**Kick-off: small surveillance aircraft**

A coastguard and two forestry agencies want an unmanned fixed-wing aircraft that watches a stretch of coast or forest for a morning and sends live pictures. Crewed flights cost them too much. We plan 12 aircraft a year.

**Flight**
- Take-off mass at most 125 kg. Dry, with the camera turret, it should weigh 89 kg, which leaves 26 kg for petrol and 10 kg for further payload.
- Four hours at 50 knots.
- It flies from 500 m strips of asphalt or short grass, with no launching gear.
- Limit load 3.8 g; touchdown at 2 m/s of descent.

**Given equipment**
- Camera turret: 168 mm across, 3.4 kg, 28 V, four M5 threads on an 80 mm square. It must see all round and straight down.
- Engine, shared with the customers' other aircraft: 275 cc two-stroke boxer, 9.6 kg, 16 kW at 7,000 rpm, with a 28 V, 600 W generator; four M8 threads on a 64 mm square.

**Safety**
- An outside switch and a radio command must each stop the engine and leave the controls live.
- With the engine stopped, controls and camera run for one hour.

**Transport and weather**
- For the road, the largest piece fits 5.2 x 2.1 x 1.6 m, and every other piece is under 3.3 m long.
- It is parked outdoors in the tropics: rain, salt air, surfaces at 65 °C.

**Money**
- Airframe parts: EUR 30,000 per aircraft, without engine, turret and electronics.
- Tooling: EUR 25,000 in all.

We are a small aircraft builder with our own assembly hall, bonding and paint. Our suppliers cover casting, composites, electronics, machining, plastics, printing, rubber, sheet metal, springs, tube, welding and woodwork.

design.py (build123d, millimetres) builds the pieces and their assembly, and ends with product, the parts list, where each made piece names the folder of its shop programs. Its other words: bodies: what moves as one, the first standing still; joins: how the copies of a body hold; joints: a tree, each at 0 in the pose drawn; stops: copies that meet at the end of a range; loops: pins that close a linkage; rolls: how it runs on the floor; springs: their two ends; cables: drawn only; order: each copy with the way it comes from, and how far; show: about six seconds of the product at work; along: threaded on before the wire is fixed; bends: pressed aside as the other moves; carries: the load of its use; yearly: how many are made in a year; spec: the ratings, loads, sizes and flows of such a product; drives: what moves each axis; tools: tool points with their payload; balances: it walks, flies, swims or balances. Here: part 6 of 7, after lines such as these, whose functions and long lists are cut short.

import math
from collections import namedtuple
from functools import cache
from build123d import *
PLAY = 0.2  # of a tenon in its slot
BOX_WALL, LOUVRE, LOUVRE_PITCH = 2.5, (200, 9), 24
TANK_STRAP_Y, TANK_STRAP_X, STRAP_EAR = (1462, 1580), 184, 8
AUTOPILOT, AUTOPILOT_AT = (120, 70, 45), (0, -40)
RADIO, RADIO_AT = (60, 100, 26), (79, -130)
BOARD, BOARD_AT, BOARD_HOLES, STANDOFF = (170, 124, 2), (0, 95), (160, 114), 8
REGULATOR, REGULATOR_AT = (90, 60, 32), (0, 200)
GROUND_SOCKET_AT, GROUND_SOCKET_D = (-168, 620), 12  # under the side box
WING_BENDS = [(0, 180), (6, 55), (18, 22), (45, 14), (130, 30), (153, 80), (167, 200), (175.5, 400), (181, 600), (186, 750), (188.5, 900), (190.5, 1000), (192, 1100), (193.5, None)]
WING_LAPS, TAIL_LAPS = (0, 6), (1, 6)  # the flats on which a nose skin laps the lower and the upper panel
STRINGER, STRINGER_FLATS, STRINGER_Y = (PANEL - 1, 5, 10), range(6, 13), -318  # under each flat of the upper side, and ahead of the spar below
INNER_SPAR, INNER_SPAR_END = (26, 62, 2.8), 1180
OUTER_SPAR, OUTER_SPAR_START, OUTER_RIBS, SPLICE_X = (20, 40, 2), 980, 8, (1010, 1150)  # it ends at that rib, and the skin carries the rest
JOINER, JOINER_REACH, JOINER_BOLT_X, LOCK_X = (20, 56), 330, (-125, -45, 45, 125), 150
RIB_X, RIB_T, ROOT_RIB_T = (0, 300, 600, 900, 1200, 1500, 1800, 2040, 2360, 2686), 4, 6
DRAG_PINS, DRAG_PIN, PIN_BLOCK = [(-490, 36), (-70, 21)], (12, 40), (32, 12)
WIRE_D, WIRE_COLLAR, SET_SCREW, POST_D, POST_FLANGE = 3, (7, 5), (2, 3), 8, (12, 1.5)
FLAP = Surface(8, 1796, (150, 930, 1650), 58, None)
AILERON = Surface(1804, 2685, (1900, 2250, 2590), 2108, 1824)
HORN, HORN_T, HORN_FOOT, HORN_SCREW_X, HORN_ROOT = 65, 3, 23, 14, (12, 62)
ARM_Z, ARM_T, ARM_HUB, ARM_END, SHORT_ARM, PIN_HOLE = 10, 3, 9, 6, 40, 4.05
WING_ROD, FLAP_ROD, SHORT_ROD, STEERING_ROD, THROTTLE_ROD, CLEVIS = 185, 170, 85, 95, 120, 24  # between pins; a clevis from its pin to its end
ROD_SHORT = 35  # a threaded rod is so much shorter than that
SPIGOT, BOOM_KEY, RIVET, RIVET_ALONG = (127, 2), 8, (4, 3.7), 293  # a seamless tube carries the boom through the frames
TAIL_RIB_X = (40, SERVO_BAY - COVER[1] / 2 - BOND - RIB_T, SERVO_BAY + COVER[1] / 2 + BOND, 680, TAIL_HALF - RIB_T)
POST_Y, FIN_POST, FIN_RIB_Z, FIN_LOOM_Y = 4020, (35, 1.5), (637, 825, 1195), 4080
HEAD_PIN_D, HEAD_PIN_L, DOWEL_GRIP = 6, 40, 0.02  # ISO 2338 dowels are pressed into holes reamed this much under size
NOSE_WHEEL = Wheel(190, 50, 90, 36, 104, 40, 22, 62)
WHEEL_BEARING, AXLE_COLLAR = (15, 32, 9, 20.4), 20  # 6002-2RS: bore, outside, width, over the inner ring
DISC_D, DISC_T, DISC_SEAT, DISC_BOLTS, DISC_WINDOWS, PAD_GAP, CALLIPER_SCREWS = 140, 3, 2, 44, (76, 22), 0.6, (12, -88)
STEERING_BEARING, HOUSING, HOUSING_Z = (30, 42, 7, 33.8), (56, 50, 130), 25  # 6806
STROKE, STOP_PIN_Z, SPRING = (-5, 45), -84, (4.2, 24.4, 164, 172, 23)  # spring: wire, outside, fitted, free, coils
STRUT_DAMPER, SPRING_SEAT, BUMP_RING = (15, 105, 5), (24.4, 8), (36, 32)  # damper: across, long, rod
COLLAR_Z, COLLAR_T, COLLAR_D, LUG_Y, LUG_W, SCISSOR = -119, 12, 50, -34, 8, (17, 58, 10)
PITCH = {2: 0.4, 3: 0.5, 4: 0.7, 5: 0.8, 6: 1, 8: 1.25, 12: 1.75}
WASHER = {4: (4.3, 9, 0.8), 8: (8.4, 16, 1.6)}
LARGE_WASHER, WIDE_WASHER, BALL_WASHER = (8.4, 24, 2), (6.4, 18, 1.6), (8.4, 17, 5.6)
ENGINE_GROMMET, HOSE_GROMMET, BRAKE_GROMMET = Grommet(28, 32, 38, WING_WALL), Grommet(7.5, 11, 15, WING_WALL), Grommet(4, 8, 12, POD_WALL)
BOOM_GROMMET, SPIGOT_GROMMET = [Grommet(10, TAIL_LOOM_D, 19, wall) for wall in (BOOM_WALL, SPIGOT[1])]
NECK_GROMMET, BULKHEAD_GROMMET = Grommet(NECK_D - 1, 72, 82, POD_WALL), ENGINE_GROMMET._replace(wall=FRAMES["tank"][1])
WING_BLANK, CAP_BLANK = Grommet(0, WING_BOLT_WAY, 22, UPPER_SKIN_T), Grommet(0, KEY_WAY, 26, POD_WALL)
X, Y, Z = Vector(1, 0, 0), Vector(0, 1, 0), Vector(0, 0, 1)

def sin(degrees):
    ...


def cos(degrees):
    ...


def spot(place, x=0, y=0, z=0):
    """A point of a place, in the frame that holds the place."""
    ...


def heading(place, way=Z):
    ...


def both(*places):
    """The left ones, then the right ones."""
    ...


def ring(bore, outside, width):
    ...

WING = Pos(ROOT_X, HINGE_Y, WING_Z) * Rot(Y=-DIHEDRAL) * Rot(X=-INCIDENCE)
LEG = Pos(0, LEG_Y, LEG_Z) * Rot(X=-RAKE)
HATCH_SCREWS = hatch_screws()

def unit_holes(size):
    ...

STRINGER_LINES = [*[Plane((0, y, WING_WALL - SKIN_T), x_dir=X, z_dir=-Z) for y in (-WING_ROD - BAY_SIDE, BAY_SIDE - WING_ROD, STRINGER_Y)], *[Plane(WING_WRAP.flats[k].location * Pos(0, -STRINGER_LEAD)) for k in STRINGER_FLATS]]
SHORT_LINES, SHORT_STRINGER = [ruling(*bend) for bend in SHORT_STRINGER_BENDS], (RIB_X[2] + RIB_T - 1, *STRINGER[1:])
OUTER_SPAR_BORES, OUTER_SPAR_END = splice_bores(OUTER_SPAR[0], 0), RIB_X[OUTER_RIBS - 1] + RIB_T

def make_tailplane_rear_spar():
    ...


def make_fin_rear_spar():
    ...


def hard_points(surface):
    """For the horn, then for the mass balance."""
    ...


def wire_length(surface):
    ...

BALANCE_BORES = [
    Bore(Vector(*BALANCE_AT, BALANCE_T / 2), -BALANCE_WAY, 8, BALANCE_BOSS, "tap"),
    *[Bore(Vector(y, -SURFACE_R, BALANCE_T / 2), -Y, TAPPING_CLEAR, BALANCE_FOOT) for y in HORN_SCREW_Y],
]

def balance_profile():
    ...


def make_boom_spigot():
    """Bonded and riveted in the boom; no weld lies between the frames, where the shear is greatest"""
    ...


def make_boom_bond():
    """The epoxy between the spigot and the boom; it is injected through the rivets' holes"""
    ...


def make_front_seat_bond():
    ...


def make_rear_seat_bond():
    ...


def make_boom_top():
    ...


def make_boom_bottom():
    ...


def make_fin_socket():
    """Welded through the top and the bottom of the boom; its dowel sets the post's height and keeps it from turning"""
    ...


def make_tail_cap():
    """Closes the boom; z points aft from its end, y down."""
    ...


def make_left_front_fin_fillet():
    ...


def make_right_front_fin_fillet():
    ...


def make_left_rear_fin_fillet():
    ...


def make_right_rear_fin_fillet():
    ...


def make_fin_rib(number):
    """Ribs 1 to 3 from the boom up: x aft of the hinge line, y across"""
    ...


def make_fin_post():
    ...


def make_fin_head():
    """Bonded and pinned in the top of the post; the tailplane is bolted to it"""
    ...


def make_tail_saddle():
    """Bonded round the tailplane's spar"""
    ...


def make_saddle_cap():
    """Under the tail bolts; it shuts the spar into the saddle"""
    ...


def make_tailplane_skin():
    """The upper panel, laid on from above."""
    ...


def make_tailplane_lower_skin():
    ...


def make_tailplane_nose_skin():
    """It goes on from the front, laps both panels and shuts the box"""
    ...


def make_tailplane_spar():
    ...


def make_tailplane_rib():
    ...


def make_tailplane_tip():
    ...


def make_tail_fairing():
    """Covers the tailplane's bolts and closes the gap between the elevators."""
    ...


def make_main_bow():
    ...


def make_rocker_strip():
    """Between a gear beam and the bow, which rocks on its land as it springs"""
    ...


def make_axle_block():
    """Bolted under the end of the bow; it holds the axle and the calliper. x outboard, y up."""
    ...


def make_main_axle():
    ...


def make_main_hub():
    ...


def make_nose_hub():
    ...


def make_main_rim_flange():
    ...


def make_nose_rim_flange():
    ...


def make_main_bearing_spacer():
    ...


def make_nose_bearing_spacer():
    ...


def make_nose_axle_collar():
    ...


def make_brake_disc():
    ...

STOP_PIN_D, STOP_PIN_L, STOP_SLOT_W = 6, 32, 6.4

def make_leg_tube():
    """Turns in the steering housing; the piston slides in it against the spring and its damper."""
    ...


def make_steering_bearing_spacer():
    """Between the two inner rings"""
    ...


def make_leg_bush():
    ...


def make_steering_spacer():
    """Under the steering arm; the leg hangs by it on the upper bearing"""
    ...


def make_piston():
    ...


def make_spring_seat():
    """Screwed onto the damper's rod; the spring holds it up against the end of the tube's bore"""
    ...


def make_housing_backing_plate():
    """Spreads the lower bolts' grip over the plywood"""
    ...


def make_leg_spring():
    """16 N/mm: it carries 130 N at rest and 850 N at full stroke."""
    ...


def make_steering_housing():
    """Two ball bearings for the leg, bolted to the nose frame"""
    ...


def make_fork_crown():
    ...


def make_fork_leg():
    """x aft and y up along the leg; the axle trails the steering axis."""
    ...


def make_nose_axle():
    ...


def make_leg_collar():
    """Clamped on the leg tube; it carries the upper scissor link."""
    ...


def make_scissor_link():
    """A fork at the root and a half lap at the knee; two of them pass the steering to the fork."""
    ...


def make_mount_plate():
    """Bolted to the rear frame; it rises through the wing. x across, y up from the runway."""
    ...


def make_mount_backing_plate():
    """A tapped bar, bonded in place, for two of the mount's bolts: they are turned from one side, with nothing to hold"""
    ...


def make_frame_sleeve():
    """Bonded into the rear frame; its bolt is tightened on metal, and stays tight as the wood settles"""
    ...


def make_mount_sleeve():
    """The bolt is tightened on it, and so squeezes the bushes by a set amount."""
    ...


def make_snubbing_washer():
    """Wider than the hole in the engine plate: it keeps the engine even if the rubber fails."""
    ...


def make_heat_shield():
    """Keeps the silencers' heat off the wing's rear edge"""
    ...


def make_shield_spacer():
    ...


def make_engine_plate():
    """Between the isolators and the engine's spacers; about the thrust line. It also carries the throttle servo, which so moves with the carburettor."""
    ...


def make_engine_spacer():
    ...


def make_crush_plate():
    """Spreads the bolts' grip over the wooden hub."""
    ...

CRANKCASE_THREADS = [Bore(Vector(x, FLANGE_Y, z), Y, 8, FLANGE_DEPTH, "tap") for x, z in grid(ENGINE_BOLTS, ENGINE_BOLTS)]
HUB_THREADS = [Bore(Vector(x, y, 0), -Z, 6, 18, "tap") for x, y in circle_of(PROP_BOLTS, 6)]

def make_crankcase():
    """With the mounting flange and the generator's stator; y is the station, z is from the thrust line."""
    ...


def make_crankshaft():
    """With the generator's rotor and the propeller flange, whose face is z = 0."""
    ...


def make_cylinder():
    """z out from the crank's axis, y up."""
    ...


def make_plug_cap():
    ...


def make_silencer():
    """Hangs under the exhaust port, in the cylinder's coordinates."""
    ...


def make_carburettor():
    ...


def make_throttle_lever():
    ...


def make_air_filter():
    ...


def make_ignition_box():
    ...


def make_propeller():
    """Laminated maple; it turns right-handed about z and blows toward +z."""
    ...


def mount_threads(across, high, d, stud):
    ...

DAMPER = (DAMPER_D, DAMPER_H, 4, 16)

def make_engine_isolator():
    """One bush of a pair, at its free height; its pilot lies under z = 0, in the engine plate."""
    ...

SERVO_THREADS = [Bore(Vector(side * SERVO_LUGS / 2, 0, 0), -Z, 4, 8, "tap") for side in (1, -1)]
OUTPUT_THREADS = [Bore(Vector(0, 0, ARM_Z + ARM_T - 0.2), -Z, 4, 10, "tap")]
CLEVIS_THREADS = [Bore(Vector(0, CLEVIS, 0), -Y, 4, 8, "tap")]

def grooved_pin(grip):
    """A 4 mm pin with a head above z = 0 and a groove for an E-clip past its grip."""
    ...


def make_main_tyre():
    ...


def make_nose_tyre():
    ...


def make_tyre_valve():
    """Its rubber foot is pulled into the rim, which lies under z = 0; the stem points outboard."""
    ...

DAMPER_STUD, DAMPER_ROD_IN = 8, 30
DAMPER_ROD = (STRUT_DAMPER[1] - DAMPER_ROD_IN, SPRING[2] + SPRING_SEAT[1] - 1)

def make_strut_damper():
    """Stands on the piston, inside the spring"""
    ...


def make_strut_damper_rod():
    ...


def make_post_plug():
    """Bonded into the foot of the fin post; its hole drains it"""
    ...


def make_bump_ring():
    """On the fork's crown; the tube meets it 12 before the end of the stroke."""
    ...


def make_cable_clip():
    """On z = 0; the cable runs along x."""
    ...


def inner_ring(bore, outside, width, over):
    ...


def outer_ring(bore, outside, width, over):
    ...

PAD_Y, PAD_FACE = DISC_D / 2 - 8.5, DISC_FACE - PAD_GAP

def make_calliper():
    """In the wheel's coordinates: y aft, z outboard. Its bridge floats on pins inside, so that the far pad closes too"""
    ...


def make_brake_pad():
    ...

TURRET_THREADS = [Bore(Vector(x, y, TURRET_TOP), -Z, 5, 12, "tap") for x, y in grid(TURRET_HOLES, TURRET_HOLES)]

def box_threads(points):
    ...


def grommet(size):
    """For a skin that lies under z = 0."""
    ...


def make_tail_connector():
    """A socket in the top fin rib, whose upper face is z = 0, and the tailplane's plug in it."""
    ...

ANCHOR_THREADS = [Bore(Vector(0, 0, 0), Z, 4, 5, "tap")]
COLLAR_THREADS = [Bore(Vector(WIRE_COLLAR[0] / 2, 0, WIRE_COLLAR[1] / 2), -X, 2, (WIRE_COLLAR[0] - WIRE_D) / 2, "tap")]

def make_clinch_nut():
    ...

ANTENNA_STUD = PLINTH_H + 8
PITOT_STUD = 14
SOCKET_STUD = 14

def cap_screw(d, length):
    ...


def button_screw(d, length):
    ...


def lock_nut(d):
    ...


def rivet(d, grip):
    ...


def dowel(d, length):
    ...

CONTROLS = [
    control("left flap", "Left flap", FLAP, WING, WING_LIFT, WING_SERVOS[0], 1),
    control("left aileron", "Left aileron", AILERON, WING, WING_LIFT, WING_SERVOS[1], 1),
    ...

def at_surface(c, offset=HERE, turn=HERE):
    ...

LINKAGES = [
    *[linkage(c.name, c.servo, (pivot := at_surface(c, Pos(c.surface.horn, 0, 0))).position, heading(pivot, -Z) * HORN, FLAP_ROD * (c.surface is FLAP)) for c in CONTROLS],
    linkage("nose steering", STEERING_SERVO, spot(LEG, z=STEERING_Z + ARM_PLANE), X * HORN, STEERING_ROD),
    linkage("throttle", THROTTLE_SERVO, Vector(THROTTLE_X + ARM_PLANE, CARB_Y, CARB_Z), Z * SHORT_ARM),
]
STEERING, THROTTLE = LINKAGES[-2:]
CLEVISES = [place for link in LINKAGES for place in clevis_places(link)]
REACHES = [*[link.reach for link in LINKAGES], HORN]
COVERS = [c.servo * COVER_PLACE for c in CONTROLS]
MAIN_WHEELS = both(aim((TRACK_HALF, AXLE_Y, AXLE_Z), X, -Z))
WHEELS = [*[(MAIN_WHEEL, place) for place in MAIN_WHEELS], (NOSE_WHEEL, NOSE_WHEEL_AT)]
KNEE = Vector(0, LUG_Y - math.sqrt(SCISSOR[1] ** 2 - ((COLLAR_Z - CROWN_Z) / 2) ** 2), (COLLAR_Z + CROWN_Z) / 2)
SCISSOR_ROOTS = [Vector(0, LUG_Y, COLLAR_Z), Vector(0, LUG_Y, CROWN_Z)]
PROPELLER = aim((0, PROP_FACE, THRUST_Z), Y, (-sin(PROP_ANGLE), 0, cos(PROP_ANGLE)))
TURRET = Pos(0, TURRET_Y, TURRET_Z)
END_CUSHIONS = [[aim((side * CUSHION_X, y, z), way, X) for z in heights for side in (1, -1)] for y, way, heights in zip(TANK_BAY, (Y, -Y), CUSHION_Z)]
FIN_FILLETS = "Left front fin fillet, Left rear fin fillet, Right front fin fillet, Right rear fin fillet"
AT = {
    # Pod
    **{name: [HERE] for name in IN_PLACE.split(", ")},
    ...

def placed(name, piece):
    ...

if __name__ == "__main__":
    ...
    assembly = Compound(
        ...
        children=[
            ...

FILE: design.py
            *placed("Boom top", make_boom_top()),  # Boom top
            *placed("Boom bottom", make_boom_bottom()),  # Boom bottom
            *placed("Boom spigot", make_boom_spigot()),  # Boom spigot
            *placed("Boom bond", make_boom_bond()),  # Boom bond
            *placed("Front seat bond", make_front_seat_bond()),  # Front seat bond
            *placed("Rear seat bond", make_rear_seat_bond()),  # Rear seat bond
            *placed("Boom rivet", rivet(*RIVET)),  # Boom rivet
            *placed("Spigot grommet", grommet(SPIGOT_GROMMET)),  # Spigot grommet
            *placed("Fin socket", make_fin_socket()),  # Fin socket
            *placed("Tail cap", make_tail_cap()),  # Tail cap
            *placed("Boom grommet", grommet(BOOM_GROMMET)),  # Boom grommet
            *placed("Tail connector", make_tail_connector()),  # Tail connector
            *placed("Fin post", make_fin_post()),  # Fin post
            *placed("Post plug", make_post_plug()),  # Post plug
            *placed("Fin rib 1", make_fin_rib(1)),  # Fin rib 1
            *placed("Fin rib 2", make_fin_rib(2)),  # Fin rib 2
            *placed("Fin rib 3", make_fin_rib(3)),  # Fin rib 3
            *placed("Left front fin fillet", make_left_front_fin_fillet()),  # Left front fin fillet
            *placed("Left rear fin fillet", make_left_rear_fin_fillet()),  # Left rear fin fillet
            *placed("Right front fin fillet", make_right_front_fin_fillet()),  # Right front fin fillet
            *placed("Right rear fin fillet", make_right_rear_fin_fillet()),  # Right rear fin fillet
            *placed("Fin rear spar", make_fin_rear_spar()),  # Fin rear spar
            *placed("Fin head", make_fin_head()),  # Fin head
            *placed("Head pin", dowel(HEAD_PIN_D, HEAD_PIN_L)),  # Head pin
            *placed("Socket pin", dowel(HEAD_PIN_D, HEAD_PIN_L)),  # Socket pin
            *placed("Tail saddle", make_tail_saddle()),  # Tail saddle
            *placed("Saddle cap", make_saddle_cap()),  # Saddle cap
            *placed("Tail bolt", cap_screw(5, 50)),  # Tail bolt
            *placed("Tailplane skin", make_tailplane_skin()),  # Tailplane skin
            *placed("Tailplane lower skin", make_tailplane_lower_skin()),  # Tailplane lower skin
            *placed("Tailplane nose skin", make_tailplane_nose_skin()),  # Tailplane nose skin
            *placed("Tailplane rear spar", make_tailplane_rear_spar()),  # Tailplane rear spar
            *placed("Tail fairing", make_tail_fairing()),  # Tail fairing
            *placed("Tailplane spar", make_tailplane_spar()),  # Tailplane spar
            *placed("Tailplane rib", make_tailplane_rib()),  # Tailplane rib
            *placed("Tailplane tip", make_tailplane_tip()),  # Tailplane tip
            *placed("Fairing screw", button_screw(4, 35)),  # Fairing screw
            *placed("Main bow", make_main_bow()),  # Main bow
            *placed("Bow washer", ring(*BALL_WASHER)),  # Bow washer
            *placed("Bow bolt", cap_screw(8, 40)),  # Bow bolt
            *placed("Rocker strip", make_rocker_strip()),  # Rocker strip
            *placed("Cable clip", make_cable_clip()),  # Cable clip
            *placed("Axle block", make_axle_block()),  # Axle block
            *placed("Block bolt", cap_screw(6, 25)),  # Block bolt
            *placed("Main axle", make_main_axle()),  # Main axle
            *placed("Main hub", make_main_hub()),  # Main hub
            *placed("Main tyre", make_main_tyre()),  # Main tyre
            *placed("Calliper", make_calliper()),  # Calliper
            *placed("Brake pad", make_brake_pad()),  # Brake pad
            *placed("Axle washer", ring(13, AXLE_COLLAR, 2)),  # Axle washer
            *placed("Axle nut", lock_nut(12)),  # Axle nut
            *placed("Main rim flange", make_main_rim_flange()),  # Main rim flange
            *placed("Rim screw", button_screw(5, 16)),  # Rim screw
            *placed("Tyre valve", make_tyre_valve()),  # Tyre valve
            *placed("Wheel bearing inner", inner_ring(*WHEEL_BEARING)),  # Wheel bearing inner
            *placed("Wheel bearing outer", outer_ring(*WHEEL_BEARING)),  # Wheel bearing outer
            *placed("Main bearing spacer", make_main_bearing_spacer()),  # Main bearing spacer
            *placed("Brake disc", make_brake_disc()),  # Brake disc
            *placed("Disc screw", button_screw(4, 10)),  # Disc screw
            *placed("Calliper screw", cap_screw(5, 20)),  # Calliper screw
            *placed("Steering housing", make_steering_housing()),  # Steering housing
            *placed("Housing backing plate", make_housing_backing_plate()),  # Housing backing plate
            *placed("Lower housing bolt", cap_screw(6, 30)),  # Lower housing bolt
            *placed("Upper housing bolt", cap_screw(6, 30)),  # Upper housing bolt
            *placed("Steering bearing inner", inner_ring(*STEERING_BEARING)),  # Steering bearing inner
            *placed("Steering bearing outer", outer_ring(*STEERING_BEARING)),  # Steering bearing outer
            *placed("Steering bearing spacer", make_steering_bearing_spacer()),  # Steering bearing spacer
            *placed("Leg tube", make_leg_tube()),  # Leg tube
            *placed("Piston", make_piston()),  # Piston
            *placed("Steering spacer", make_steering_spacer()),  # Steering spacer
            *placed("Leg bush", make_leg_bush()),  # Leg bush
            *placed("Leg spring", make_leg_spring()),  # Leg spring
            *placed("Strut damper", make_strut_damper()),  # Strut damper
            *placed("Strut damper rod", make_strut_damper_rod()),  # Strut damper rod
            *placed("Spring seat", make_spring_seat()),  # Spring seat
            *placed("Bump ring", make_bump_ring()),  # Bump ring
            *placed("Stop pin", dowel(STOP_PIN_D, STOP_PIN_L)),  # Stop pin
            *placed("Leg collar", make_leg_collar()),  # Leg collar
            *placed("Collar screw", cap_screw(5, 20)),  # Collar screw
            *placed("Fork crown", make_fork_crown()),  # Fork crown
            *placed("Piston washer", ring(*LARGE_WASHER)),  # Piston washer
            *placed("Piston screw", cap_screw(8, 16)),  # Piston screw
            *placed("Fork leg", make_fork_leg()),  # Fork leg
            *placed("Fork screw", button_screw(6, 16)),  # Fork screw
            *placed("Scissor link", make_scissor_link()),  # Scissor link
            *placed("Scissor pin", grooved_pin(SCISSOR[0])),  # Scissor pin
            *placed("Nose axle", make_nose_axle()),  # Nose axle
            *placed("Nose hub", make_nose_hub()),  # Nose hub
            *placed("Nose tyre", make_nose_tyre()),  # Nose tyre
            *placed("Nose rim flange", make_nose_rim_flange()),  # Nose rim flange
            *placed("Nose bearing spacer", make_nose_bearing_spacer()),  # Nose bearing spacer
            *placed("Nose axle collar", make_nose_axle_collar()),  # Nose axle collar
            *placed("Nose axle screw", button_screw(8, 20)),  # Nose axle screw
            *placed("Mount plate", make_mount_plate()),  # Mount plate
            *placed("Mount backing plate", make_mount_backing_plate()),  # Mount backing plate
            *placed("Frame sleeve", make_frame_sleeve()),  # Frame sleeve
            *placed("Mount bolt", cap_screw(8, 30)),  # Mount bolt
            *placed("Carrier bolt", cap_screw(8, 40)),  # Carrier bolt
            *placed("Mount washer", ring(*WASHER[8])),  # Mount washer
            *placed("Mount nut", lock_nut(8)),  # Mount nut
            *placed("Throttle bolt", cap_screw(6, 20)),  # Throttle bolt
            *placed("Throttle nut", lock_nut(6)),  # Throttle nut
            *placed("Shield nut", make_clinch_nut()),  # Shield nut
            *placed("Shield spacer", make_shield_spacer()),  # Shield spacer
            *placed("Heat shield", make_heat_shield()),  # Heat shield
            *placed("Shield screw", button_screw(4, 25)),  # Shield screw
            *placed("Engine isolator", make_engine_isolator()),  # Engine isolator
            *placed("Mount sleeve", make_mount_sleeve()),  # Mount sleeve
            *placed("Snubbing washer", make_snubbing_washer()),  # Snubbing washer
            *placed("Isolator bolt", cap_screw(8, 60)),  # Isolator bolt
            *placed("Engine plate", make_engine_plate()),  # Engine plate
            *placed("Engine spacer", make_engine_spacer()),  # Engine spacer
            *placed("Engine bolt", cap_screw(8, 80)),  # Engine bolt
            *placed("Crankcase", make_crankcase()),  # Crankcase
            *placed("Carburettor", make_carburettor()),  # Carburettor
            *placed("Cylinder", make_cylinder()),  # Cylinder
            *placed("Plug cap", make_plug_cap()),  # Plug cap
            *placed("Silencer", make_silencer()),  # Silencer
            *placed("Throttle lever", make_throttle_lever()),  # Throttle lever
            *placed("Air filter", make_air_filter()),  # Air filter
            *placed("Ignition box", make_ignition_box()),  # Ignition box
            *placed("Crankshaft", make_crankshaft()),  # Crankshaft
            *placed("Propeller", make_propeller()),  # Propeller
            *placed("Crush plate", make_crush_plate()),  # Crush plate
            *placed("Propeller bolt", cap_screw(6, 65)),  # Propeller bolt
        ]
    )


# ======== The product


def copies(name, *numbers):
    return [f"{name}-{k}" for k in numbers or range(1, len(AT[name]) + 1)]


def every(names):
    return [copy for name in names.split(", ") for copy in copies(name)]


def share(name, index, count):
    """The copies that fall to one of several like groups, each of which has so many."""
    return copies(name, *range(index * count + 1, (index + 1) * count + 1))


def place_of(copy):
    name, number = copy.rsplit("-", 1)
    return AT[name][int(number) - 1]


def xyz(vector):
    return [round(v, 5) for v in Vector(vector)]


def made(names, material, finish):
    return {name: {"folder": name.lower().replace(" ", "_"), "material": material, "finish": finish} for name in names.split(", ")}


def threads(bores, male=False):
    tapped = [bore for bore in bores if bore.kind == "tap"]
    return [{"male": male, "d": b.d, "pitch": PITCH[b.d], "from": xyz(b.at), "to": xyz(Vector(b.at) + Vector(b.way).normalized() * b.depth)} for b in tapped]


def stud(d, start, end, pitch=None):
    return [{"male": True, "d": d, "pitch": pitch or PITCH[d], "from": [0, 0, start], "to": [0, 0, end]}]


def unit(name, finish, material, parts):
    """A bought unit: the grams of each of its parts."""
    return {part: {"bought": name, "finish": finish, "material": material, "grams": grams} for part, grams in parts.items()}


BLUE, DARK, BLACK = "#6f9fbe paint", "#3c4148 paint", "#1c1d20 plastic"
AL_6061, AL_7075, AL_5052, STAINLESS = "aluminium 6061-T6", "aluminium 7075-T6", "aluminium 5052-H32", "stainless steel 304"
ENGINE_NAME = "petrol motor, two-stroke boxer engine 275 cc 16 kW at 7000 rpm, with ignition and 28 V 600 W generator"
TURRET_NAME = "stabilised camera turret 28 V 40 W, with pan and tilt servo motors and slip ring"
SERVO_NAME = "brushless servo actuator 28 V 1.5 A, 5 N m, RS-485"
STANDARD = {
    "TAPPING 2.9x9.5": "Nose cap screw, Bay screw",
    "TAPPING 2.9x13": "Horn screw, Balance screw, Cover screw",
    "ISO4762 M3x8": "Board screw",
    "ISO4762 M4x8": "Damper screw, Tray screw, Arm screw",
    "ISO4762 M4x12": "Servo screw",
    "ISO4762 M4x16": "Battery tray screw, Tank strap screw",
    "ISO4762 M4x50": "Pump screw",
    "ISO4762 M5x12": "Turret screw",
    "ISO4762 M5x20": "Calliper screw, Collar screw",
    "ISO4762 M5x50": "Tail bolt",
    "ISO4762 M6x20": "Throttle bolt",
    "ISO4762 M6x25": "Block bolt, Doubler bolt",
    "ISO4762 M6x30": "Lower housing bolt, Upper housing bolt",
    "ISO4762 M6x35": "Splice bolt",
    "ISO4762 M6x65": "Propeller bolt",
    "ISO4762 M8x16": "Wing bolt, Piston screw",
    "ISO4762 M8x30": "Mount bolt",
    "ISO4762 M8x40": "Joiner bolt, Carrier bolt, Bow bolt",
    "ISO4762 M8x60": "Isolator bolt",
    "ISO4762 M8x80": "Engine bolt",
    "ISO7380 M4x10": "Disc screw",
    "ISO7380 M4x12": "Hatch screw, Belly screw, Tank cover screw",
    "ISO7380 M4x25": "Shield screw",
    "ISO7380 M4x35": "Fairing screw",
    "ISO7380 M5x16": "Rim screw",
    "ISO7380 M6x16": "Fork screw",
    "ISO7380 M8x20": "Nose axle screw",
    "ISO4026 M2x3": "Collar set screw",
    "ISO4035 M4": "Clevis nut",
    "ISO4035 M8": "Pitot nut",
    "ISO4035 M12": "Antenna nut, Socket nut",
    "ISO10511 M4": "Rail nut",
    "ISO7040 M5": "Hinge nut",
    "ISO7040 M6": "Splice nut, Throttle nut, Doubler nut",
    "ISO7040 M8": "Mount nut",
    "ISO7040 M12": "Axle nut",
    "CLINCH M4": "Shield nut",
    "NYLON M4": "Hatch washer, Belly washer",
    "ISO7089 M4": "Servo washer, Rail washer, Arm washer",
    "ISO7089 M8": "Mount washer",
    f"ISO2338 {HEAD_PIN_D}x{HEAD_PIN_L}": "Head pin, Socket pin",
    f"ISO2338 {STOP_PIN_D}x{STOP_PIN_L}": "Stop pin",
    f"ISO2338 {DRAG_PIN[0]}x{DRAG_PIN[1]}": "Drag pin",
    f"ROD M4x{FLAP_ROD - ROD_SHORT}": "Flap pushrod",
    f"ROD M4x{WING_ROD - ROD_SHORT}": "Aileron pushrod",
    f"ROD M4x{SHORT_ROD - ROD_SHORT}": "Short pushrod",
    f"ROD M4x{STEERING_ROD - ROD_SHORT}": "Steering pushrod",
    f"ROD M4x{THROTTLE_ROD - ROD_SHORT}": "Throttle pushrod",
    "DIN6799 3.2": "E-clip",
    f"RIVET {RIVET[0]}x{RIVET[1]}": "Boom rivet",
    f"STANDOFF M3x{STANDOFF}": "Standoff",
    "ISO4035 M6x0.75": "Switch nut",
}
# Screws that end in a tapped hole, with no lock nut
LOCKED = (
    "Board screw, Damper screw, Tray screw, Arm screw, Servo screw, Pump screw, Shield screw, Collar set screw, Turret screw, Calliper screw, Collar screw, Tail bolt, Lower housing bolt, Upper housing bolt, Block bolt, "
    "Propeller bolt, Wing bolt, Piston screw, Bow bolt, Joiner bolt, Mount bolt, Carrier bolt, Engine bolt, Disc screw, Fairing screw, Rim screw, Fork screw, Nose axle screw"
)
PIECES = {
    **made("Lower shell, Upper shell, Hatch, Belly panel, Rear cap, Centre upper skin, Centre lower skin, End cap", "ASA", BLUE),
    **made("Left wing skin, Right wing skin, Wing lower skin, Left nose skin, Right nose skin, Tailplane skin, Tailplane lower skin, Tailplane nose skin, Fin skin", AL_6061, BLUE),
    **made(", ".join(c.piece for c in CONTROLS), "ASA", BLUE),
    **made("Nose cap", "ASA", "#4a5470 paint"),
    **made("Hatch sill, Belly sill, Seam strap, Longeron", "ASA", "grey plastic"),
    **made("Nose blister, Side box, Whip plinth, Front GPS plinth, Rear GPS plinth, Belly plinth, Boom collar, Tail cap, Tailplane tip, Tail fairing, Servo cover", "PA12", BLUE),
    **made(f"Left tip, Right tip, Left tip tail, Right tip tail, Left root fillet, Right root fillet, {FIN_FILLETS}, Bay cover, Tank vent", "PA12", BLUE),
    **made("Nose ring, Servo frame, Fin servo frame, Hard point, Nose block, Bay frame, Tank floor, Fuse cover", "PA12", "grey plastic"),
    **made("Nose frame, Front frame, Middle frame, Tank frame, Main frame, Rear frame, Keel web, Centre rib, Pin block, Spar packer, Tailplane rib", "plywood", "plywood"),
    **made(", ".join(name for name in AT if name.startswith(("Wing rib", "Fin rib"))), "plywood", "plywood"),
    **made("Cap strip, Centre cap strip, Stringer, Short stringer", "spruce", "spruce"),
    **made("Boom top, Boom bottom", AL_5052, BLUE),
    **made("Avionics tray, Battery tray, Turret plate, Servo bracket, Left horn, Right horn", AL_5052, "aluminium"),
    **made("Gear beam, Wing joiner, Inner spar, Outer spar, Tailplane spar, Axle block, Fork leg, Fork crown, Leg tube, Scissor link, Fin post, Servo arm, Short arm", AL_7075, "aluminium"),
    **made("Main bow", AL_7075, "#56616c paint"),
    **made("Nut plate, Wing rear spar, Centre rear spar, Tailplane rear spar, Fin rear spar, Fin head, Tail saddle, Saddle cap, Balance bracket", AL_6061, "aluminium"),
    **made("Main hub, Nose hub, Main rim flange, Nose rim flange, Main bearing spacer, Nose bearing spacer, Nose axle collar, Steering housing, Steering bearing spacer, Steering spacer, Leg collar", AL_6061, "aluminium"),
    **made("Rear carrier, Mount plate, Engine plate, Engine spacer, Shield spacer, Crush plate", AL_6061, "aluminium"),
    **made("Boom spigot, Fin socket, Front doubler, Rear doubler, Rocker strip, Housing backing plate, Mount backing plate, Spring seat, Tank cover", AL_6061, "aluminium"),
    **made("Mount sleeve, Frame sleeve, Snubbing washer", STAINLESS, "stainless steel"),
    **made("Heat shield, Tank strap, Flap hinge wire, Aileron hinge wire, Elevator hinge wire, Rudder hinge wire", STAINLESS, "stainless steel"),
    **made("Hinge post, Nose axle", "stainless steel 303", "stainless steel"),
    **made("Mass balance", "free-cutting steel 11SMnPb30", DARK),
    **made("Main axle", "alloy steel 42CrMo4", "zinc steel"),
    **made("Piston", "alloy steel 42CrMo4", "chrome"),
    **made("Brake disc", "stainless steel 420", "stainless steel"),
    **made("Leg bush", "phosphor bronze", "bronze"),
    **made("Leg spring", "spring steel", "steel"),
    **made("Fuel tank", "HDPE", "#e8e6dc plastic"),
    **made("Power board", "FR4", "green plastic"),
    **{name: {"bought": size + " with thread lock" * (name in LOCKED.split(", "))} for size, names in STANDARD.items() for name in names.split(", ")},
    **unit(ENGINE_NAME, "aluminium", "aluminium", {"Crankcase": 3300, "Crankshaft": 2400, "Cylinder": 950, "Carburettor": 350, "Throttle lever": 15}),
    **unit(ENGINE_NAME, "blackened steel", "steel", {"Silencer": 550, "Air filter": 150}),
    **unit(ENGINE_NAME, BLACK, "PA6", {"Ignition box": 300, "Plug cap": 40}),
    **unit("propeller 32 x 18 in, pusher, laminated maple", "maple", "maple", {"Propeller": 450}),
    **unit("stepped rubber engine mount bush 30 x 17, bore 13", "black rubber", "rubber CR", {"Engine isolator": 12}),
    **unit("rubber damper 20 x 15, M4 stud and nut", "black rubber", "rubber NR", {"Damper": 12}),
    **unit(TURRET_NAME, "#7d858f paint", "aluminium", {"Turret base": 1100, "Turret yoke": 800, "Turret ball": 1500}),
    **unit(TURRET_NAME, "#141a26 plastic", "glass", {"Infrared window": 25, "Daylight window": 5, "Rangefinder window": 2}),
    **unit(SERVO_NAME, DARK, "aluminium", {"Servo case": 255}),
    **unit(SERVO_NAME, "steel", "steel", {"Servo output": 15}),
    **unit("floating electric brake calliper actuator 28 V 1 A, 600 N", DARK, "aluminium", {"Calliper": 210, "Brake pad": 15}),
    **unit("ribbed aircraft tyre 230 x 70, tubeless", "black rubber", "rubber NR", {"Main tyre": 750}),
    **unit("ribbed aircraft tyre 190 x 50, tubeless", "black rubber", "rubber NR", {"Nose tyre": 430}),
    **unit("snap-in tyre valve with bent stem", "brass", "rubber EPDM", {"Tyre valve": 8}),
    **unit("sealed ball bearing 6002-2RS, 15 x 32 x 9", "steel", "bearing steel 100Cr6", {"Wheel bearing inner": 9, "Wheel bearing outer": 21}),
    **unit("sealed ball bearing 6806, 30 x 42 x 7", "steel", "bearing steel 100Cr6", {"Steering bearing inner": 9, "Steering bearing outer": 17}),

    **unit("hydraulic damper 15 mm, 56 mm stroke, 800 N at 1 m/s, M5 ends with thread lock", "zinc steel", "steel", {"Strut damper": 75, "Strut damper rod": 15}),
    **unit("hollow rubber bump stop 36 x 32 for a 25 mm rod", "black rubber", "rubber NR", {"Bump ring": 18}),
    **unit("lithium-ion battery 25.2 V 22.5 Ah, with protection, thermistor and enable input", BLACK, "ABS", {"Battery": 3450}),
    **unit("autopilot 28 V 8 W, with inertial, air data and satellite sensors", DARK, "aluminium", {"Autopilot": 420}),
    **unit("command radio 28 V 12 W", DARK, "aluminium", {"Command radio": 230}),
    **unit("video transmitter 28 V 30 W", DARK, "aluminium", {"Video transmitter": 250}),
    **unit("generator rectifier and regulator 28 V 600 W, with an input for ground power", DARK, "aluminium", {"Regulator": 320}),
    **unit("fuel pump with filter and pressure valve 28 V 15 W", DARK, "aluminium", {"Fuel pump": 280}),
    **unit("vented fuel cap 48 mm, expanding plug", "aluminium", "rubber NBR", {"Fuel cap": 90}),
    **unit("tank outlet with grommet, pick-up tube and level sensor", "brass", "rubber NBR", {"Tank outlet": 70}),
    **unit("fuel drain valve, push to open, with grommet for a 12 mm hole", "brass", "rubber NBR", {"Drain valve": 10}),
    **unit("sealed power socket 28 V 16 A with cap, M12 body", BLACK, "PA6", {"Ground socket": 18}),
    **unit("satellite antenna, M12 stud", "#3a4660 plastic", "ASA", {"GPS antenna": 110}),
    **unit("UHF whip antenna, M12 stud", BLACK, "ASA", {"Whip antenna": 50}),
    **unit("S-band stub antenna, M12 stud", BLACK, "ASA", {"Video antenna": 35}),
    **unit("pitot-static probe, M8 stud", "aluminium", "aluminium", {"Pitot probe": 50}),
    **unit("sealed toggle switch 28 V 5 A", "stainless steel", "steel", {"Ignition switch": 6}),
    **unit("sealed two-pole toggle switch 28 V 5 A", "stainless steel", "steel", {"Master switch": 6}),
    **unit("forward camera 28 V 2 W", BLACK, "aluminium", {"Nose camera": 60}),
    **unit(f"rubber grommet for a {ENGINE_GROMMET.hole} mm hole", "black rubber", "rubber NBR", {"Grommet": 2}),
    **unit(f"rubber grommet for a {BOOM_GROMMET.hole} mm hole", "black rubber", "rubber NBR", {"Boom grommet": 0.6}),
    **unit(f"nylon end plug with drain hole for a tube of {FIN_POST[0]} x {FIN_POST[1]}", "black plastic", "PA6", {"Post plug": 5}),
    **unit(f"rubber grommet for a {SPIGOT_GROMMET.hole} mm hole in a {SPIGOT_GROMMET.wall} mm wall", "black rubber", "rubber NBR", {"Spigot grommet": 0.7}),
    **unit(f"rubber grommet for a {HOSE_GROMMET.hole} mm hole", "black rubber", "rubber NBR", {"Hose grommet": 0.5}),
    **unit(f"rubber grommet for a {BRAKE_GROMMET.hole} mm hole", "black rubber", "rubber NBR", {"Brake grommet": 0.4}),
    **unit("self-adhesive cable clip 3 mm", BLACK, "PA6", {"Cable clip": 0.3}),
    **unit("blind-mate panel socket, four floating contacts of 7 A", BLACK, "PA6", {"Loom socket": 12}),
    **unit("blind-mate panel plug, four contacts of 7 A", BLACK, "PA6", {"Loom plug": 14}),
    **unit("push-pull connector, panel socket and plug, eight contacts of 7 A", BLACK, "PA6", {"Tail connector": 22}),
    **unit("bonded anchor nut M4, self-locking", "stainless steel", STAINLESS, {"Anchor nut": 1.8}),
    **unit(f"shaft collar DIN 705 A {WIRE_D} mm", "stainless steel", STAINLESS, {"Hinge collar": 1.2}),
    **unit("self-adhesive foam strip 20 x 3", "black rubber", "foam", {"Battery pad": 2}),
    **unit("self-adhesive foam strip 20 x 20, petrol-proof", "black rubber", "foam", {"Tank pad": 6}),
    **unit("self-adhesive foam block 80 x 40 x 55, petrol-proof", "black rubber", "foam", {"Tank cushion": 16}),
    **unit("self-adhesive closed-cell foam tape, 1.5 thick", "black rubber", "foam", {"Hatch gasket": 10}),
    **unit("polysulphide sealant, petrol-proof", "black rubber", "rubber", {"Mount seal": 20, "Left root seal": 30, "Right root seal": 30}),
    **unit("filled epoxy resin for structural bonds, gaps to 3 mm", "grey plastic", "epoxy resin", {"Boom bond": 60, "Front seat bond": 5, "Rear seat bond": 5}),
    **unit(f"rubber blanking grommet for a {WING_BLANK.hole} mm hole", BLUE, "rubber EPDM", {"Wing blank": 1.2}),
    **unit(f"rubber blanking grommet for a {CAP_BLANK.hole} mm hole", BLUE, "rubber NBR", {"Cap blank": 2.6}),
    **unit("polyester webbing strap 25 mm with cam buckle", "black rubber", "fabric", {"Battery strap": 45}),
    **unit(f"rubber grommet for a {NECK_GROMMET.hole} mm hole", "black rubber", "rubber NBR", {"Neck grommet": 12}),
    **unit(f"rubber grommet for a {BULKHEAD_GROMMET.hole} mm hole in a {BULKHEAD_GROMMET.wall} mm wall, potted", "black rubber", "rubber NBR", {"Bulkhead grommet": 6}),
    **unit("clevis DIN 71752 G4x16", "zinc steel", "steel", {"Clevis": 7}),
    **unit("grooved clevis pin 4 x 8", "zinc steel", "steel", {"Clevis pin": 1.4}),
    **unit(f"grooved clevis pin 4 x {SCISSOR[0]}", "zinc steel", "steel", {"Scissor pin": 2.3}),
    **unit("washer 13 x 20 x 2", "zinc steel", "steel", {"Axle washer": 2.8}),
    **unit("washer ISO 7093 M8", "zinc steel", "steel", {"Piston washer": 6.2}),
    **unit("washer ISO 7093 M6", "zinc steel", "steel", {"Doubler washer": 2.8}),
    **unit("spherical washer and seat DIN 6319 C and D 8.4", "blackened steel", "steel", {"Bow washer": 6.5}),
    **unit("washer ISO 7093 M8, stainless", "stainless steel", STAINLESS, {"Pitot washer": 6.2}),
}
THREADS = {
    "Crankcase": threads(CRANKCASE_THREADS),
    "Crankshaft": threads(HUB_THREADS),
    "Damper": threads(mount_threads(*DAMPER)) + stud(DAMPER[2], 0, -DAMPER[3]),
    "Turret base": threads(TURRET_THREADS),
    "Servo case": threads(SERVO_THREADS),
    "Servo output": threads(OUTPUT_THREADS),
    "Clevis": threads(CLEVIS_THREADS),
    "Autopilot": threads(box_threads(unit_holes(AUTOPILOT))),
    **{name: threads(box_threads(unit_holes(RADIO))) for name in ("Command radio", "Video transmitter")},
    "Regulator": threads(box_threads(unit_holes(REGULATOR))),
    "Anchor nut": threads(ANCHOR_THREADS),
    "Hinge collar": threads(COLLAR_THREADS),
    **{name: stud(12, 0, -ANTENNA_STUD) for name in ("GPS antenna", "Whip antenna", "Video antenna")},
    **{name: stud(6, -BOX_WALL, 8 - BOX_WALL, 0.75) for name in ("Ignition switch", "Master switch")},
    "Pitot probe": stud(8, 0, -PITOT_STUD),
    "Ground socket": stud(GROUND_SOCKET_D, 0, -SOCKET_STUD),
    "Strut damper": stud(STRUT_DAMPER[2], 0, -DAMPER_STUD),
    "Strut damper rod": stud(STRUT_DAMPER[2], DAMPER_ROD[1], SPRING[2]),
    "Mass balance": stud(8, balance_profile()[3][1], balance_profile()[0][1]),
    "Balance bracket": threads(BALANCE_BORES),
}
for name, listed in THREADS.items():
    PIECES[name]["threads"] = listed


# ---- What moves


def surface_copies(k, c):
    """What the k-th control surface carries: its horn and screws, and its mass balance with bracket and screws."""
    horn = copies("Left horn" if c.side > 0 else "Right horn", 1 + sum(other.side == c.side for other in CONTROLS[:k]))
    side = int(c.side < 0)
    balance = [share("Balance bracket", side, 1), share("Balance screw", side, 2), share("Mass balance", side, 1)] if c.surface is AILERON else [[], [], []]
    return horn, share("Horn screw", k, 2), *balance


def hard_point_copies(k):
    before = sum(len(hard_points(c.surface)) for c in CONTROLS[:k])
    return copies("Hard point")[before : before + len(hard_points(CONTROLS[k].surface))]


def wire_copy(c):
    return copies(f"{c.name.split()[-1].capitalize()} hinge wire", 2 if c.name.startswith("right") else 1)


def servo_copies(k):
    return [f"Servo case-{k + 1}", f"Servo output-{k + 1}"]


def arm_copies(k):
    """The k-th lever with its washer and screw; the last is the one on the nose leg."""
    lever = f"{'Servo' if REACHES[k] == HORN else 'Short'} arm-{REACHES[: k + 1].count(REACHES[k])}"
    return [lever, f"Arm washer-{k + 1}", f"Arm screw-{k + 1}"]


PUSHRODS = [*[f"{name} pushrod-{k}" for k in (1, 2) for name in ("Flap", "Aileron")], *every("Short pushrod, Steering pushrod, Throttle pushrod")]
LEG_ARM = arm_copies(len(LINKAGES))
SCISSOR_CLIPS = copies("E-clip")[len(CLEVISES) :]
WHEEL_NAMES = ("left wheel", "right wheel", "nose wheel")


def wheel_copies(k):
    kind, number = ("Nose", 1) if k == 2 else ("Main", k + 1)
    return [f"{kind} {name}-{number}" for name in ("hub", "bearing spacer", "tyre", "rim flange")]


def disc_copies(k):
    return [*share("Brake disc", k, 1), *share("Disc screw", k, 4)] if k < 2 else []


BODIES = {
    "airframe": ["Lower shell-1"],
    **{c.name: [f"{c.piece}-1", *share("End cap", k, 2), *hard_point_copies(k), *wire_copy(c), f"Hinge collar-{k + 1}", f"Collar set screw-{k + 1}", *sum(surface_copies(k, c), [])] for k, c in enumerate(CONTROLS)},
    "nose steering": [*every("Leg tube, Leg bush, Leg spring, Spring seat, Strut damper rod, Leg collar, Collar screw, Steering spacer, Steering bearing inner, Steering bearing spacer"), *LEG_ARM, "Scissor pin-1", SCISSOR_CLIPS[0]],
    "nose strut": [
        *every("Piston, Strut damper, Bump ring, Stop pin, Fork crown, Piston washer, Piston screw, Fork leg, Fork screw, Nose axle, Nose axle collar, Nose axle screw, Nose bearing spacer"),
        *share("Wheel bearing inner", 2, 2),
        "Scissor pin-3",
        SCISSOR_CLIPS[2],
    ],
    "upper scissor": ["Scissor link-1", "Scissor pin-2", SCISSOR_CLIPS[1]],
    "lower scissor": ["Scissor link-2"],
    **{name: [*[n for n in wheel_copies(k) if "spacer" not in n], f"Tyre valve-{k + 1}", *share("Rim screw", k, 5), *share("Wheel bearing outer", k, 2), *disc_copies(k)] for k, name in enumerate(WHEEL_NAMES)},
    "left brake": ["Brake pad-1"],
    "right brake": ["Brake pad-2"],
    "throttle": ["Throttle lever-1"],
    "propeller": every("Crankshaft, Propeller, Crush plate, Propeller bolt"),
    "turret pan": ["Turret yoke-1"],
    "turret tilt": every("Turret ball, Infrared window, Daylight window, Rangefinder window"),
    **{f"{link.name} servo": [f"Servo output-{k + 1}", *arm_copies(k)] for k, link in enumerate(LINKAGES)},
    **{f"{link.name} pushrod": [PUSHRODS[k], *[copy for name in ("Clevis", "Clevis nut", "Clevis pin", "E-clip") for copy in share(name, k, 2)]] for k, link in enumerate(LINKAGES)},
}


def joint(name, parent, at, axis, travel=None, kind="hinge"):
    return {"name": name, "type": kind, "on": parent, "moves": name, "at": xyz(at), "axis": xyz(axis), **({"range": list(travel)} if travel else {})}


# Positive is trailing edge down, or to the right on the rudder; the throttle stands half open
RANGES = {"flap": (0, 30), "aileron": (-20, 20), "elevator": (-20, 20), "rudder": (-25, 25), "steering": (-30, 30), "throttle": (-37, 37)}
TILT_RANGE = (-120, 15)


def link_axis(link):
    return -link.axis if link.axis.X > 0.5 or link.axis.Z < -0.5 else link.axis


LEG_UP = heading(LEG)
JOINTS = [
    *[joint(link.name, "airframe", link.pivot, link_axis(link), RANGES[link.name.split()[-1]]) for link in LINKAGES],
    *[joint(f"{link.name} servo", "airframe", link.servo.position, link_axis(link)) for link in LINKAGES],
    *[joint(f"{link.name} pushrod", f"{link.name} servo", link.pins[0], link_axis(link)) for link in LINKAGES],
    joint("nose strut", "nose steering", LEG.position, LEG_UP, STROKE, "slide"),
    joint("upper scissor", "nose steering", spot(LEG, *SCISSOR_ROOTS[0]), X),
    joint("lower scissor", "upper scissor", spot(LEG, *KNEE), X),
    *[joint(name, "nose strut" if wheel is NOSE_WHEEL else "airframe", place.position, X) for name, (wheel, place) in zip(WHEEL_NAMES, WHEELS)],
    *[joint(name, "airframe", spot(place, 0, PAD_Y, PAD_FACE), heading(place), (0, PAD_GAP), "slide") for name, place in zip(("left brake", "right brake"), MAIN_WHEELS)],
    joint("propeller", "airframe", PROPELLER.position, Y),
    joint("turret pan", "airframe", TURRET.position, Z),
    joint("turret tilt", "turret pan", TURRET.position, X, TILT_RANGE),
]
LOOPS = [
    *[{"between": [f"{link.name} pushrod", link.name], "at": xyz(link.pins[1]), "axis": xyz(link.axis)} for link in LINKAGES],
    {"between": ["lower scissor", "nose strut"], "at": xyz(spot(LEG, *SCISSOR_ROOTS[1])), "axis": xyz(X)},
]
SERVO_RATING = {"rated": 2.7, "peak": 5, "speed": 200}
FLAP_RATING = {"rated": 4.2, "peak": 7.8, "speed": 100}  # the short arm gears the servo down by 1.56 to 2
STEERING_RATING = {"rated": 4, "peak": 7.5, "speed": 80}  # the short arm gears the servo down by 1.5 or more
DRIVES = [
    *[{"joint": link.name, "by": servo_copies(k), **{"flap": FLAP_RATING, "steering": STEERING_RATING}.get(link.name.split()[-1], SERVO_RATING)} for k, link in enumerate(LINKAGES)],
    *[{"joint": name, "by": [f"Calliper-{k + 1}", f"Brake pad-{k + 1}"], "rated": 600, "peak": 900, "speed": 3} for k, name in enumerate(("left brake", "right brake"))],
    {"joint": "propeller", "by": ["Crankcase-1", "Crankshaft-1"], "rated": 21, "peak": 23, "speed": 7000 * 6},
    {"joint": "turret pan", "by": ["Turret base-1", "Turret yoke-1"], "rated": 0.5, "peak": 1.2, "speed": 90},
    {"joint": "turret tilt", "by": ["Turret yoke-1", "Turret ball-1"], "rated": 0.5, "peak": 1.2, "speed": 90},
]


# ---- What holds


def joined(how, ones, others):
    return [[a, b, how] for a in ones for b in others]


def paired(how, ones, others):
    return [[a, b, how] for a, b in zip(ones, others)]


def wing_copies(index):
    """Of the left (0) or right (1) panel: its upper, lower and nose skin, its ribs, its stringers, and its inner, outer and rear spars."""
    side, ribs = ("Left", "Right")[index], [f"Wing rib {k + 1}-{index + 1}" for k in range(len(RIB_X))]
    skins = f"{side} wing skin-1", f"Wing lower skin-{index + 1}", f"{side} nose skin-1"
    return skins, ribs, share("Stringer", index, len(STRINGER_LINES)), [f"{name} spar-{index + 1}" for name in ("Inner", "Outer", "Wing rear")]


INNER_RIBS, LOWER_STRINGERS = sum(x < INNER_SPAR_END for x in RIB_X), len(STRINGER_LINES) - len(STRINGER_FLATS)


def wing_joins(index):
    (skin, lower, nose), ribs, stringers, (inner, outer, rear) = wing_copies(index)
    tip, tail = [f"{('Left', 'Right')[index]} {name}-1" for name in ("tip", "tip tail")]
    return [
        *joined("glue", ribs, [skin, lower, nose, rear, *stringers]),
        *joined("glue", [*stringers[LOWER_STRINGERS:], nose], [skin]),
        *joined("glue", [*stringers[:LOWER_STRINGERS], nose, rear], [lower]),
        *joined("glue", share("Short stringer", index, len(SHORT_LINES)), [skin, *ribs[:3]]),
        *joined("glue", ribs[:INNER_RIBS], [inner]),
        *joined("glue", ribs[INNER_RIBS:OUTER_RIBS], [outer]),
        *joined("glue", share("Cap strip", index, 1), [rear, skin]),
        *joined("glue", share("Spar packer", index, 1), [inner, skin]),
        [inner, outer, "glue"],
        *joined("glue", [tip], [ribs[-1], tail]),
        *joined("glue", [*share("Drag pin", index, 2), *share("Pin block", index, 2), *share("Loom plug", index, 1)], ribs[:1]),
        *paired("glue", share("Drag pin", index, 2), share("Pin block", index, 2)),
        *joined("glue", share("Servo frame", index, 2), [lower, *stringers[:2]]),
    ]


ALL_FRAMES = every("Nose frame, Front frame, Middle frame, Tank frame, Main frame, Rear frame")
FIN_RIBS, BOOM_HALVES = every("Fin rib 1, Fin rib 2, Fin rib 3"), every("Boom top, Boom bottom")
CENTRE_SKINS = every("Centre lower skin, Centre upper skin")
SILL_NUTS, BELLY_NUTS, TRAY_NUTS, COVER_NUTS = [copies("Anchor nut")[a:b] for a, b in ((0, len(HATCH_SCREWS)), (len(HATCH_SCREWS), -8), (-8, -4), (-4, None))]
TAIL_SKINS, TIP_RIBS = every("Tailplane skin, Tailplane lower skin, Tailplane nose skin"), copies("Tailplane rib", len(TAIL_RIB_X), 2 * len(TAIL_RIB_X))
FRAME_CUSHIONS, STRAP_CUSHIONS = copies("Tank cushion")[: -len(TANK_STRAP_Y)], copies("Tank cushion")[-len(TANK_STRAP_Y) :]
JOINS = [
    *joined("glue", ALL_FRAMES, [*copies("Longeron"), "Lower shell-1"]),
    *joined("glue", every("Seam strap, Nose ring"), every("Lower shell, Upper shell")),
    *paired("glue", copies("Seam strap"), copies("Longeron")),
    *joined("glue", every("Nose frame, Tank frame, Main frame, Rear frame, Hatch sill, Nose blister, Tank vent, Rear GPS plinth"), ["Upper shell-1"]),
    *joined("glue", every("Side box, Belly plinth, Belly sill"), ["Lower shell-1"]),
    *joined("glue", every("Whip plinth, Front GPS plinth"), ["Hatch-1"]),
    *joined("glue", every("Seam strap, Boom collar"), ["Rear cap-1"]),
    ["Tank floor-1", "Belly panel-1", "glue"],
    ["Hatch gasket-1", "Hatch sill-1", "glue"],
    *joined("glue", every("Gear beam, Keel web"), every("Main frame, Rear frame")),
    *joined("glue", copies("Gear beam"), every("Front doubler, Rear doubler")),
    *joined("glue", ["Front seat bond-1"], every("Boom spigot, Main frame, Front doubler")),
    *joined("glue", ["Rear seat bond-1"], every("Boom spigot, Rear frame, Rear doubler")),
    *paired("glue", every("Front doubler, Rear doubler"), every("Main frame, Rear frame")),
    ["Nut plate-1", "Main frame-1", "glue"],
    *joined("glue", copies("Frame sleeve"), ["Rear frame-1"]),
    *paired("glue", copies("Mount backing plate"), every("Rear frame, Mount plate")),
    *joined("glue", ["Mount seal-1"], every("Mount plate, Centre upper skin")),
    *paired("glue", every("Left root seal, Right root seal"), copies("Centre rib")),
    ["Battery pad-1", "Battery-1", "glue"],
    *joined("tie", copies("Battery strap"), every("Battery, Battery tray")),
    *paired("glue", copies("Tank pad"), sorted(2 * copies("Tank strap"))),
    *paired("glue", copies("Tank cushion"), [*["Tank frame-1"] * len(END_CUSHIONS[0]), *["Main frame-1"] * len(END_CUSHIONS[1]), *copies("Tank strap")]),
    *joined("glue", COVER_NUTS, ["Tank frame-1"]),
    ["Nose camera-1", "Nose cap-1", "glue"],
    ["Neck grommet-1", "Upper shell-1", "glue"],  # bedded in sealant, so that spilt petrol runs off outside
    *joined("glue", SILL_NUTS, ["Hatch sill-1"]),
    *joined("glue", BELLY_NUTS, ["Belly sill-1"]),
    *paired("glue", TRAY_NUTS, 2 * copies("Longeron")),
    # The cap's plug is spread by its lever, and the outlet and the drain valve sit in their own grommets
    *joined("press", every("Fuel cap, Tank outlet, Drain valve"), ["Fuel tank-1"]),
    *joined("press", copies("Standoff"), ["Avionics tray-1"]),
    *joined("press", copies("Shield nut"), ["Centre rear spar-1"]),
    *joined("glue", copies("Centre rib"), every("Wing joiner, Rear carrier, Centre rear spar, Centre upper skin, Centre lower skin")),
    [*CENTRE_SKINS, "glue"],
    *joined("glue", copies("Nose block"), CENTRE_SKINS),
    *joined("glue", ["Centre cap strip-1", CENTRE_SKINS[0]], ["Centre rear spar-1"]),
    *joined("glue", every("Centre cap strip, Bay frame"), CENTRE_SKINS[1:]),
    *joined("glue", every("Left root fillet, Right root fillet"), ["Upper shell-1", CENTRE_SKINS[0]]),
    *paired("glue", copies("Loom socket"), copies("Centre rib")),
    *wing_joins(0),
    *wing_joins(1),
    *[[piece, f"{c.piece}-1", "glue"] for k, c in enumerate(CONTROLS) for piece in share("End cap", k, 2) + hard_point_copies(k)],
    ["Boom top-1", "Boom bottom-1", "weld"],
    *joined("weld", ["Fin socket-1"], BOOM_HALVES),
    *joined("glue", every("Boom bond, Tail cap"), BOOM_HALVES),
    ["Boom bond-1", "Boom spigot-1", "glue"],
    *joined("glue", [*every("Fin socket, Fin head"), *FIN_RIBS], ["Fin post-1"]),
    ["Head pin-1", "Fin head-1", "press"],
    ["Socket pin-1", "Fin socket-1", "press"],
    ["Post plug-1", "Fin post-1", "glue"],
    *joined("glue", FIN_RIBS, every("Fin skin, Fin rear spar")),
    *joined("glue", every(FIN_FILLETS), every("Fin skin, Boom top")),
    ["Fin skin-1", "Fin rear spar-1", "glue"],
    *joined("glue", TAIL_SKINS[:2], ["Tailplane rear spar-1", TAIL_SKINS[2]]),
    ["Tail connector-1", FIN_RIBS[-1], "glue"],
    *joined("glue", ["Fin servo frame-1"], ["Fin skin-1", *FIN_RIBS[:2]]),
    *joined("glue", copies("Tailplane rib"), [*TAIL_SKINS, "Tailplane rear spar-1"]),
    *joined("glue", [rib for rib in copies("Tailplane rib") if rib not in TIP_RIBS], ["Tailplane spar-1"]),
    ["Tail saddle-1", "Tailplane spar-1", "glue"],
    *[[f"Servo frame-{5 + side}", piece, "glue"] for side in (0, 1) for piece in (TAIL_SKINS[1], *share("Tailplane rib", side, len(TAIL_RIB_X))[1:3])],
    *[[arm_copies(k)[0], shaft, "press"] for k, shaft in enumerate(every("Servo output, Leg tube"))],
    *paired("glue", copies("Tailplane tip"), TIP_RIBS),
    *[[outer, wheel_copies(k)[0], "press"] for k in range(3) for outer in share("Wheel bearing outer", k, 2)],
    *joined("press", copies("Steering bearing outer"), ["Steering housing-1"]),
    *[[f"Tyre valve-{k + 1}", wheel_copies(k)[0], "press"] for k in range(3)],  # its rubber foot snaps into the rim
    *joined("glue", copies("Cable clip"), ["Main bow-1"]),
    ["Steering bearing inner-1", "Leg tube-1", "press"],
    ["Leg bush-1", "Leg tube-1", "press"],
    ["Bump ring-1", "Fork crown-1", "glue"],
    ["Stop pin-1", "Piston-1", "press"],
    ["Leg collar-1", "Leg tube-1", "clamp"],
]


# ---- Order of assembly


def put(what, way, travel):
    return [{"put": [what] if isinstance(what, str) else what, "from": xyz(way), "travel": travel}]


def first(what):
    return [{"put": [what] if isinstance(what, str) else what}]


def drive_in(what, travel=40, way=Z):
    """Each copy goes in along its own axis; those that come the same way share a step."""
    ways = {}
    for copy in what:
        ways.setdefault(tuple(xyz(heading(place_of(copy), way))), []).append(copy)
    return [step for way, same in ways.items() for step in put(same, way, travel)]


def from_above(what, *last_moves):
    """Down into the open pod, then along the last moves, which are given from its place outward."""
    return [{"put": what, "path": [*map(xyz, last_moves), xyz(LEG_UP * 300)]}]


def in_turn(what, travel=40, way=Z):
    return [step for copy in what for step in drive_in([copy], travel, way)]


def group(name, parts, way, travel):
    return [{"group": name, "steps": sum(parts, [])}, *put(f"@{name}", way, travel)]


def poured(what):
    return [{"put": [what], "in_place": "poured"}]


def servo_steps(k, way_in=None):
    """A servo goes into its bracket, and takes its arm."""
    return (way_in or put(servo_copies(k), -LINKAGES[k].axis, 30)) + drive_in(share("Servo screw", k, 2), 20) + in_turn(arm_copies(k), 15)


def cover_steps(k):
    """A servo is screwed to its cover, takes its arm through the slot, and goes in from outside."""
    link, (lever, *fixing), out = LINKAGES[k], arm_copies(k), heading(COVERS[k])
    parts = [first(f"Servo cover-{k + 1}"), put(servo_copies(k), -link.axis, 30), drive_in(share("Servo washer", k, 2), 10), drive_in(share("Servo screw", k, 2), 20)]
    parts += [[{"put": [lever], "path": [xyz(link.axis * (ARM_T + PLAY)), xyz(out * 45)]}], in_turn(fixing, 15)]
    return group(f"{link.name} servo on its cover", parts, out, 45) + drive_in(share("Cover screw", k, 4), 18)


def pushrod_steps(k):
    link = LINKAGES[k]
    rod = [first(PUSHRODS[k]), drive_in(share("Clevis nut", k, 2), 20, -Z), drive_in(share("Clevis", k, 2), 20, -Y)]
    lever = (link.pins[1] - link.pivot).normalized()
    built, way_in = group(f"{link.name} rod", rod, lever, 20)
    way_in = from_above(way_in["put"], lever * 10.6, LEG_UP * 20, heading(LEG, Y) * 48) if link is STEERING else [way_in]
    return [built, *way_in] + drive_in(share("Clevis pin", k, 2), 14) + drive_in(share("E-clip", k, 2), 12, -Y)


def rear_spar_steps(spar, numbers, aft):
    posts = [k for n in numbers for k in range(3 * n + 1, 3 * n + 4)]
    return group(f"{spar} with hinges", [first(spar), drive_in(copies("Hinge post", *posts), 20), drive_in(copies("Hinge nut", *posts), 20)], aft, 40)


def surface_steps(k):
    """The surface goes onto its posts; the wire follows from a free end, through its collar."""
    c = CONTROLS[k]
    horn, screws, bracket, bracket_screws, weight = surface_copies(k, c)
    inner, outer = share("End cap", k, 2)
    out, aft, down = [heading(at_surface(c), way) for way in (X * c.side, Y, -Z)]
    parts = [first(f"{c.piece}-1"), *[put(block, -out, x - c.surface.start + 20) for block, x in zip(hard_point_copies(k), hard_points(c.surface))]]
    parts += [put(inner, -out, 10), put(outer, out, 10), put(horn, down, 10), drive_in(screws, 18)]
    if weight:
        parts += [put(bracket, down, 10), drive_in(bracket_screws, 18), drive_in(weight, 25)]
    wire = put(f"Hinge collar-{k + 1}", down, 30) + put(wire_copy(c), -out if c.surface is FLAP else out, wire_length(c.surface) + 20)
    wire += drive_in(share("Collar set screw", k, 1), 20)
    return group(f"{c.name} with horn", parts, aft, 60) + wire + cover_steps(k) + pushrod_steps(k)


NOSE_SKIN_DIP = (180 - WING_BENDS[WING_LAPS[1]][0]) / 2


def wing_steps(index):
    side, ((skin, lower, nose), ribs, stringers, (inner, outer, rear)) = ("Left", "Right")[index], wing_copies(index)
    out, aft, up = [heading(both(WING)[index], way) for way in (X * (1 - 2 * index), Y, Z)]
    numbers = (2 * index, 2 * index + 1)
    parts = [first(inner), put(outer, out, 220), drive_in(share("Splice bolt", index, 2)), drive_in(share("Splice nut", index, 2), 15)]
    parts += [put(rib, -out, x + 20) for rib, x in zip(ribs[INNER_RIBS - 1 :: -1], RIB_X[INNER_RIBS - 1 :: -1])]
    parts += [put(rib, out, OUTER_SPAR_END - x + 20) for rib, x in zip(ribs[INNER_RIBS:OUTER_RIBS], RIB_X[INNER_RIBS:])]
    parts += [put(share("Pin block", index, 2), out, 15), put(share("Drag pin", index, 2), -out, 30), put(share("Loom plug", index, 1), out, 30)]
    parts += [rear_spar_steps(rear, numbers, aft), put(ribs[OUTER_RIBS:], -aft, 20), put(share("Cap strip", index, 1), aft, 20), drive_in(share("Spar packer", index, 1), 20, Y)]
    parts += [drive_in(stringers + share("Short stringer", index, len(SHORT_LINES)), 15), put(share("Servo frame", index, 2), -up, 20)]
    # Each skin is laid square onto its glue
    parts += [put(skin, up, 60), put(lower, -up, 20), put(nose, -aft * cos(NOSE_SKIN_DIP) - up * sin(NOSE_SKIN_DIP), 140)]
    parts += [*map(surface_steps, numbers), put(f"{side} tip-1", out, 30), put(f"{side} tip tail-1", aft, 30)]
    return group(f"{side} wing", parts, out, JOINER_REACH + 20) + drive_in(share("Wing bolt", index, 1), 60) + drive_in(share("Wing blank", index, 1), 10) + poured(f"{side} root seal-1")
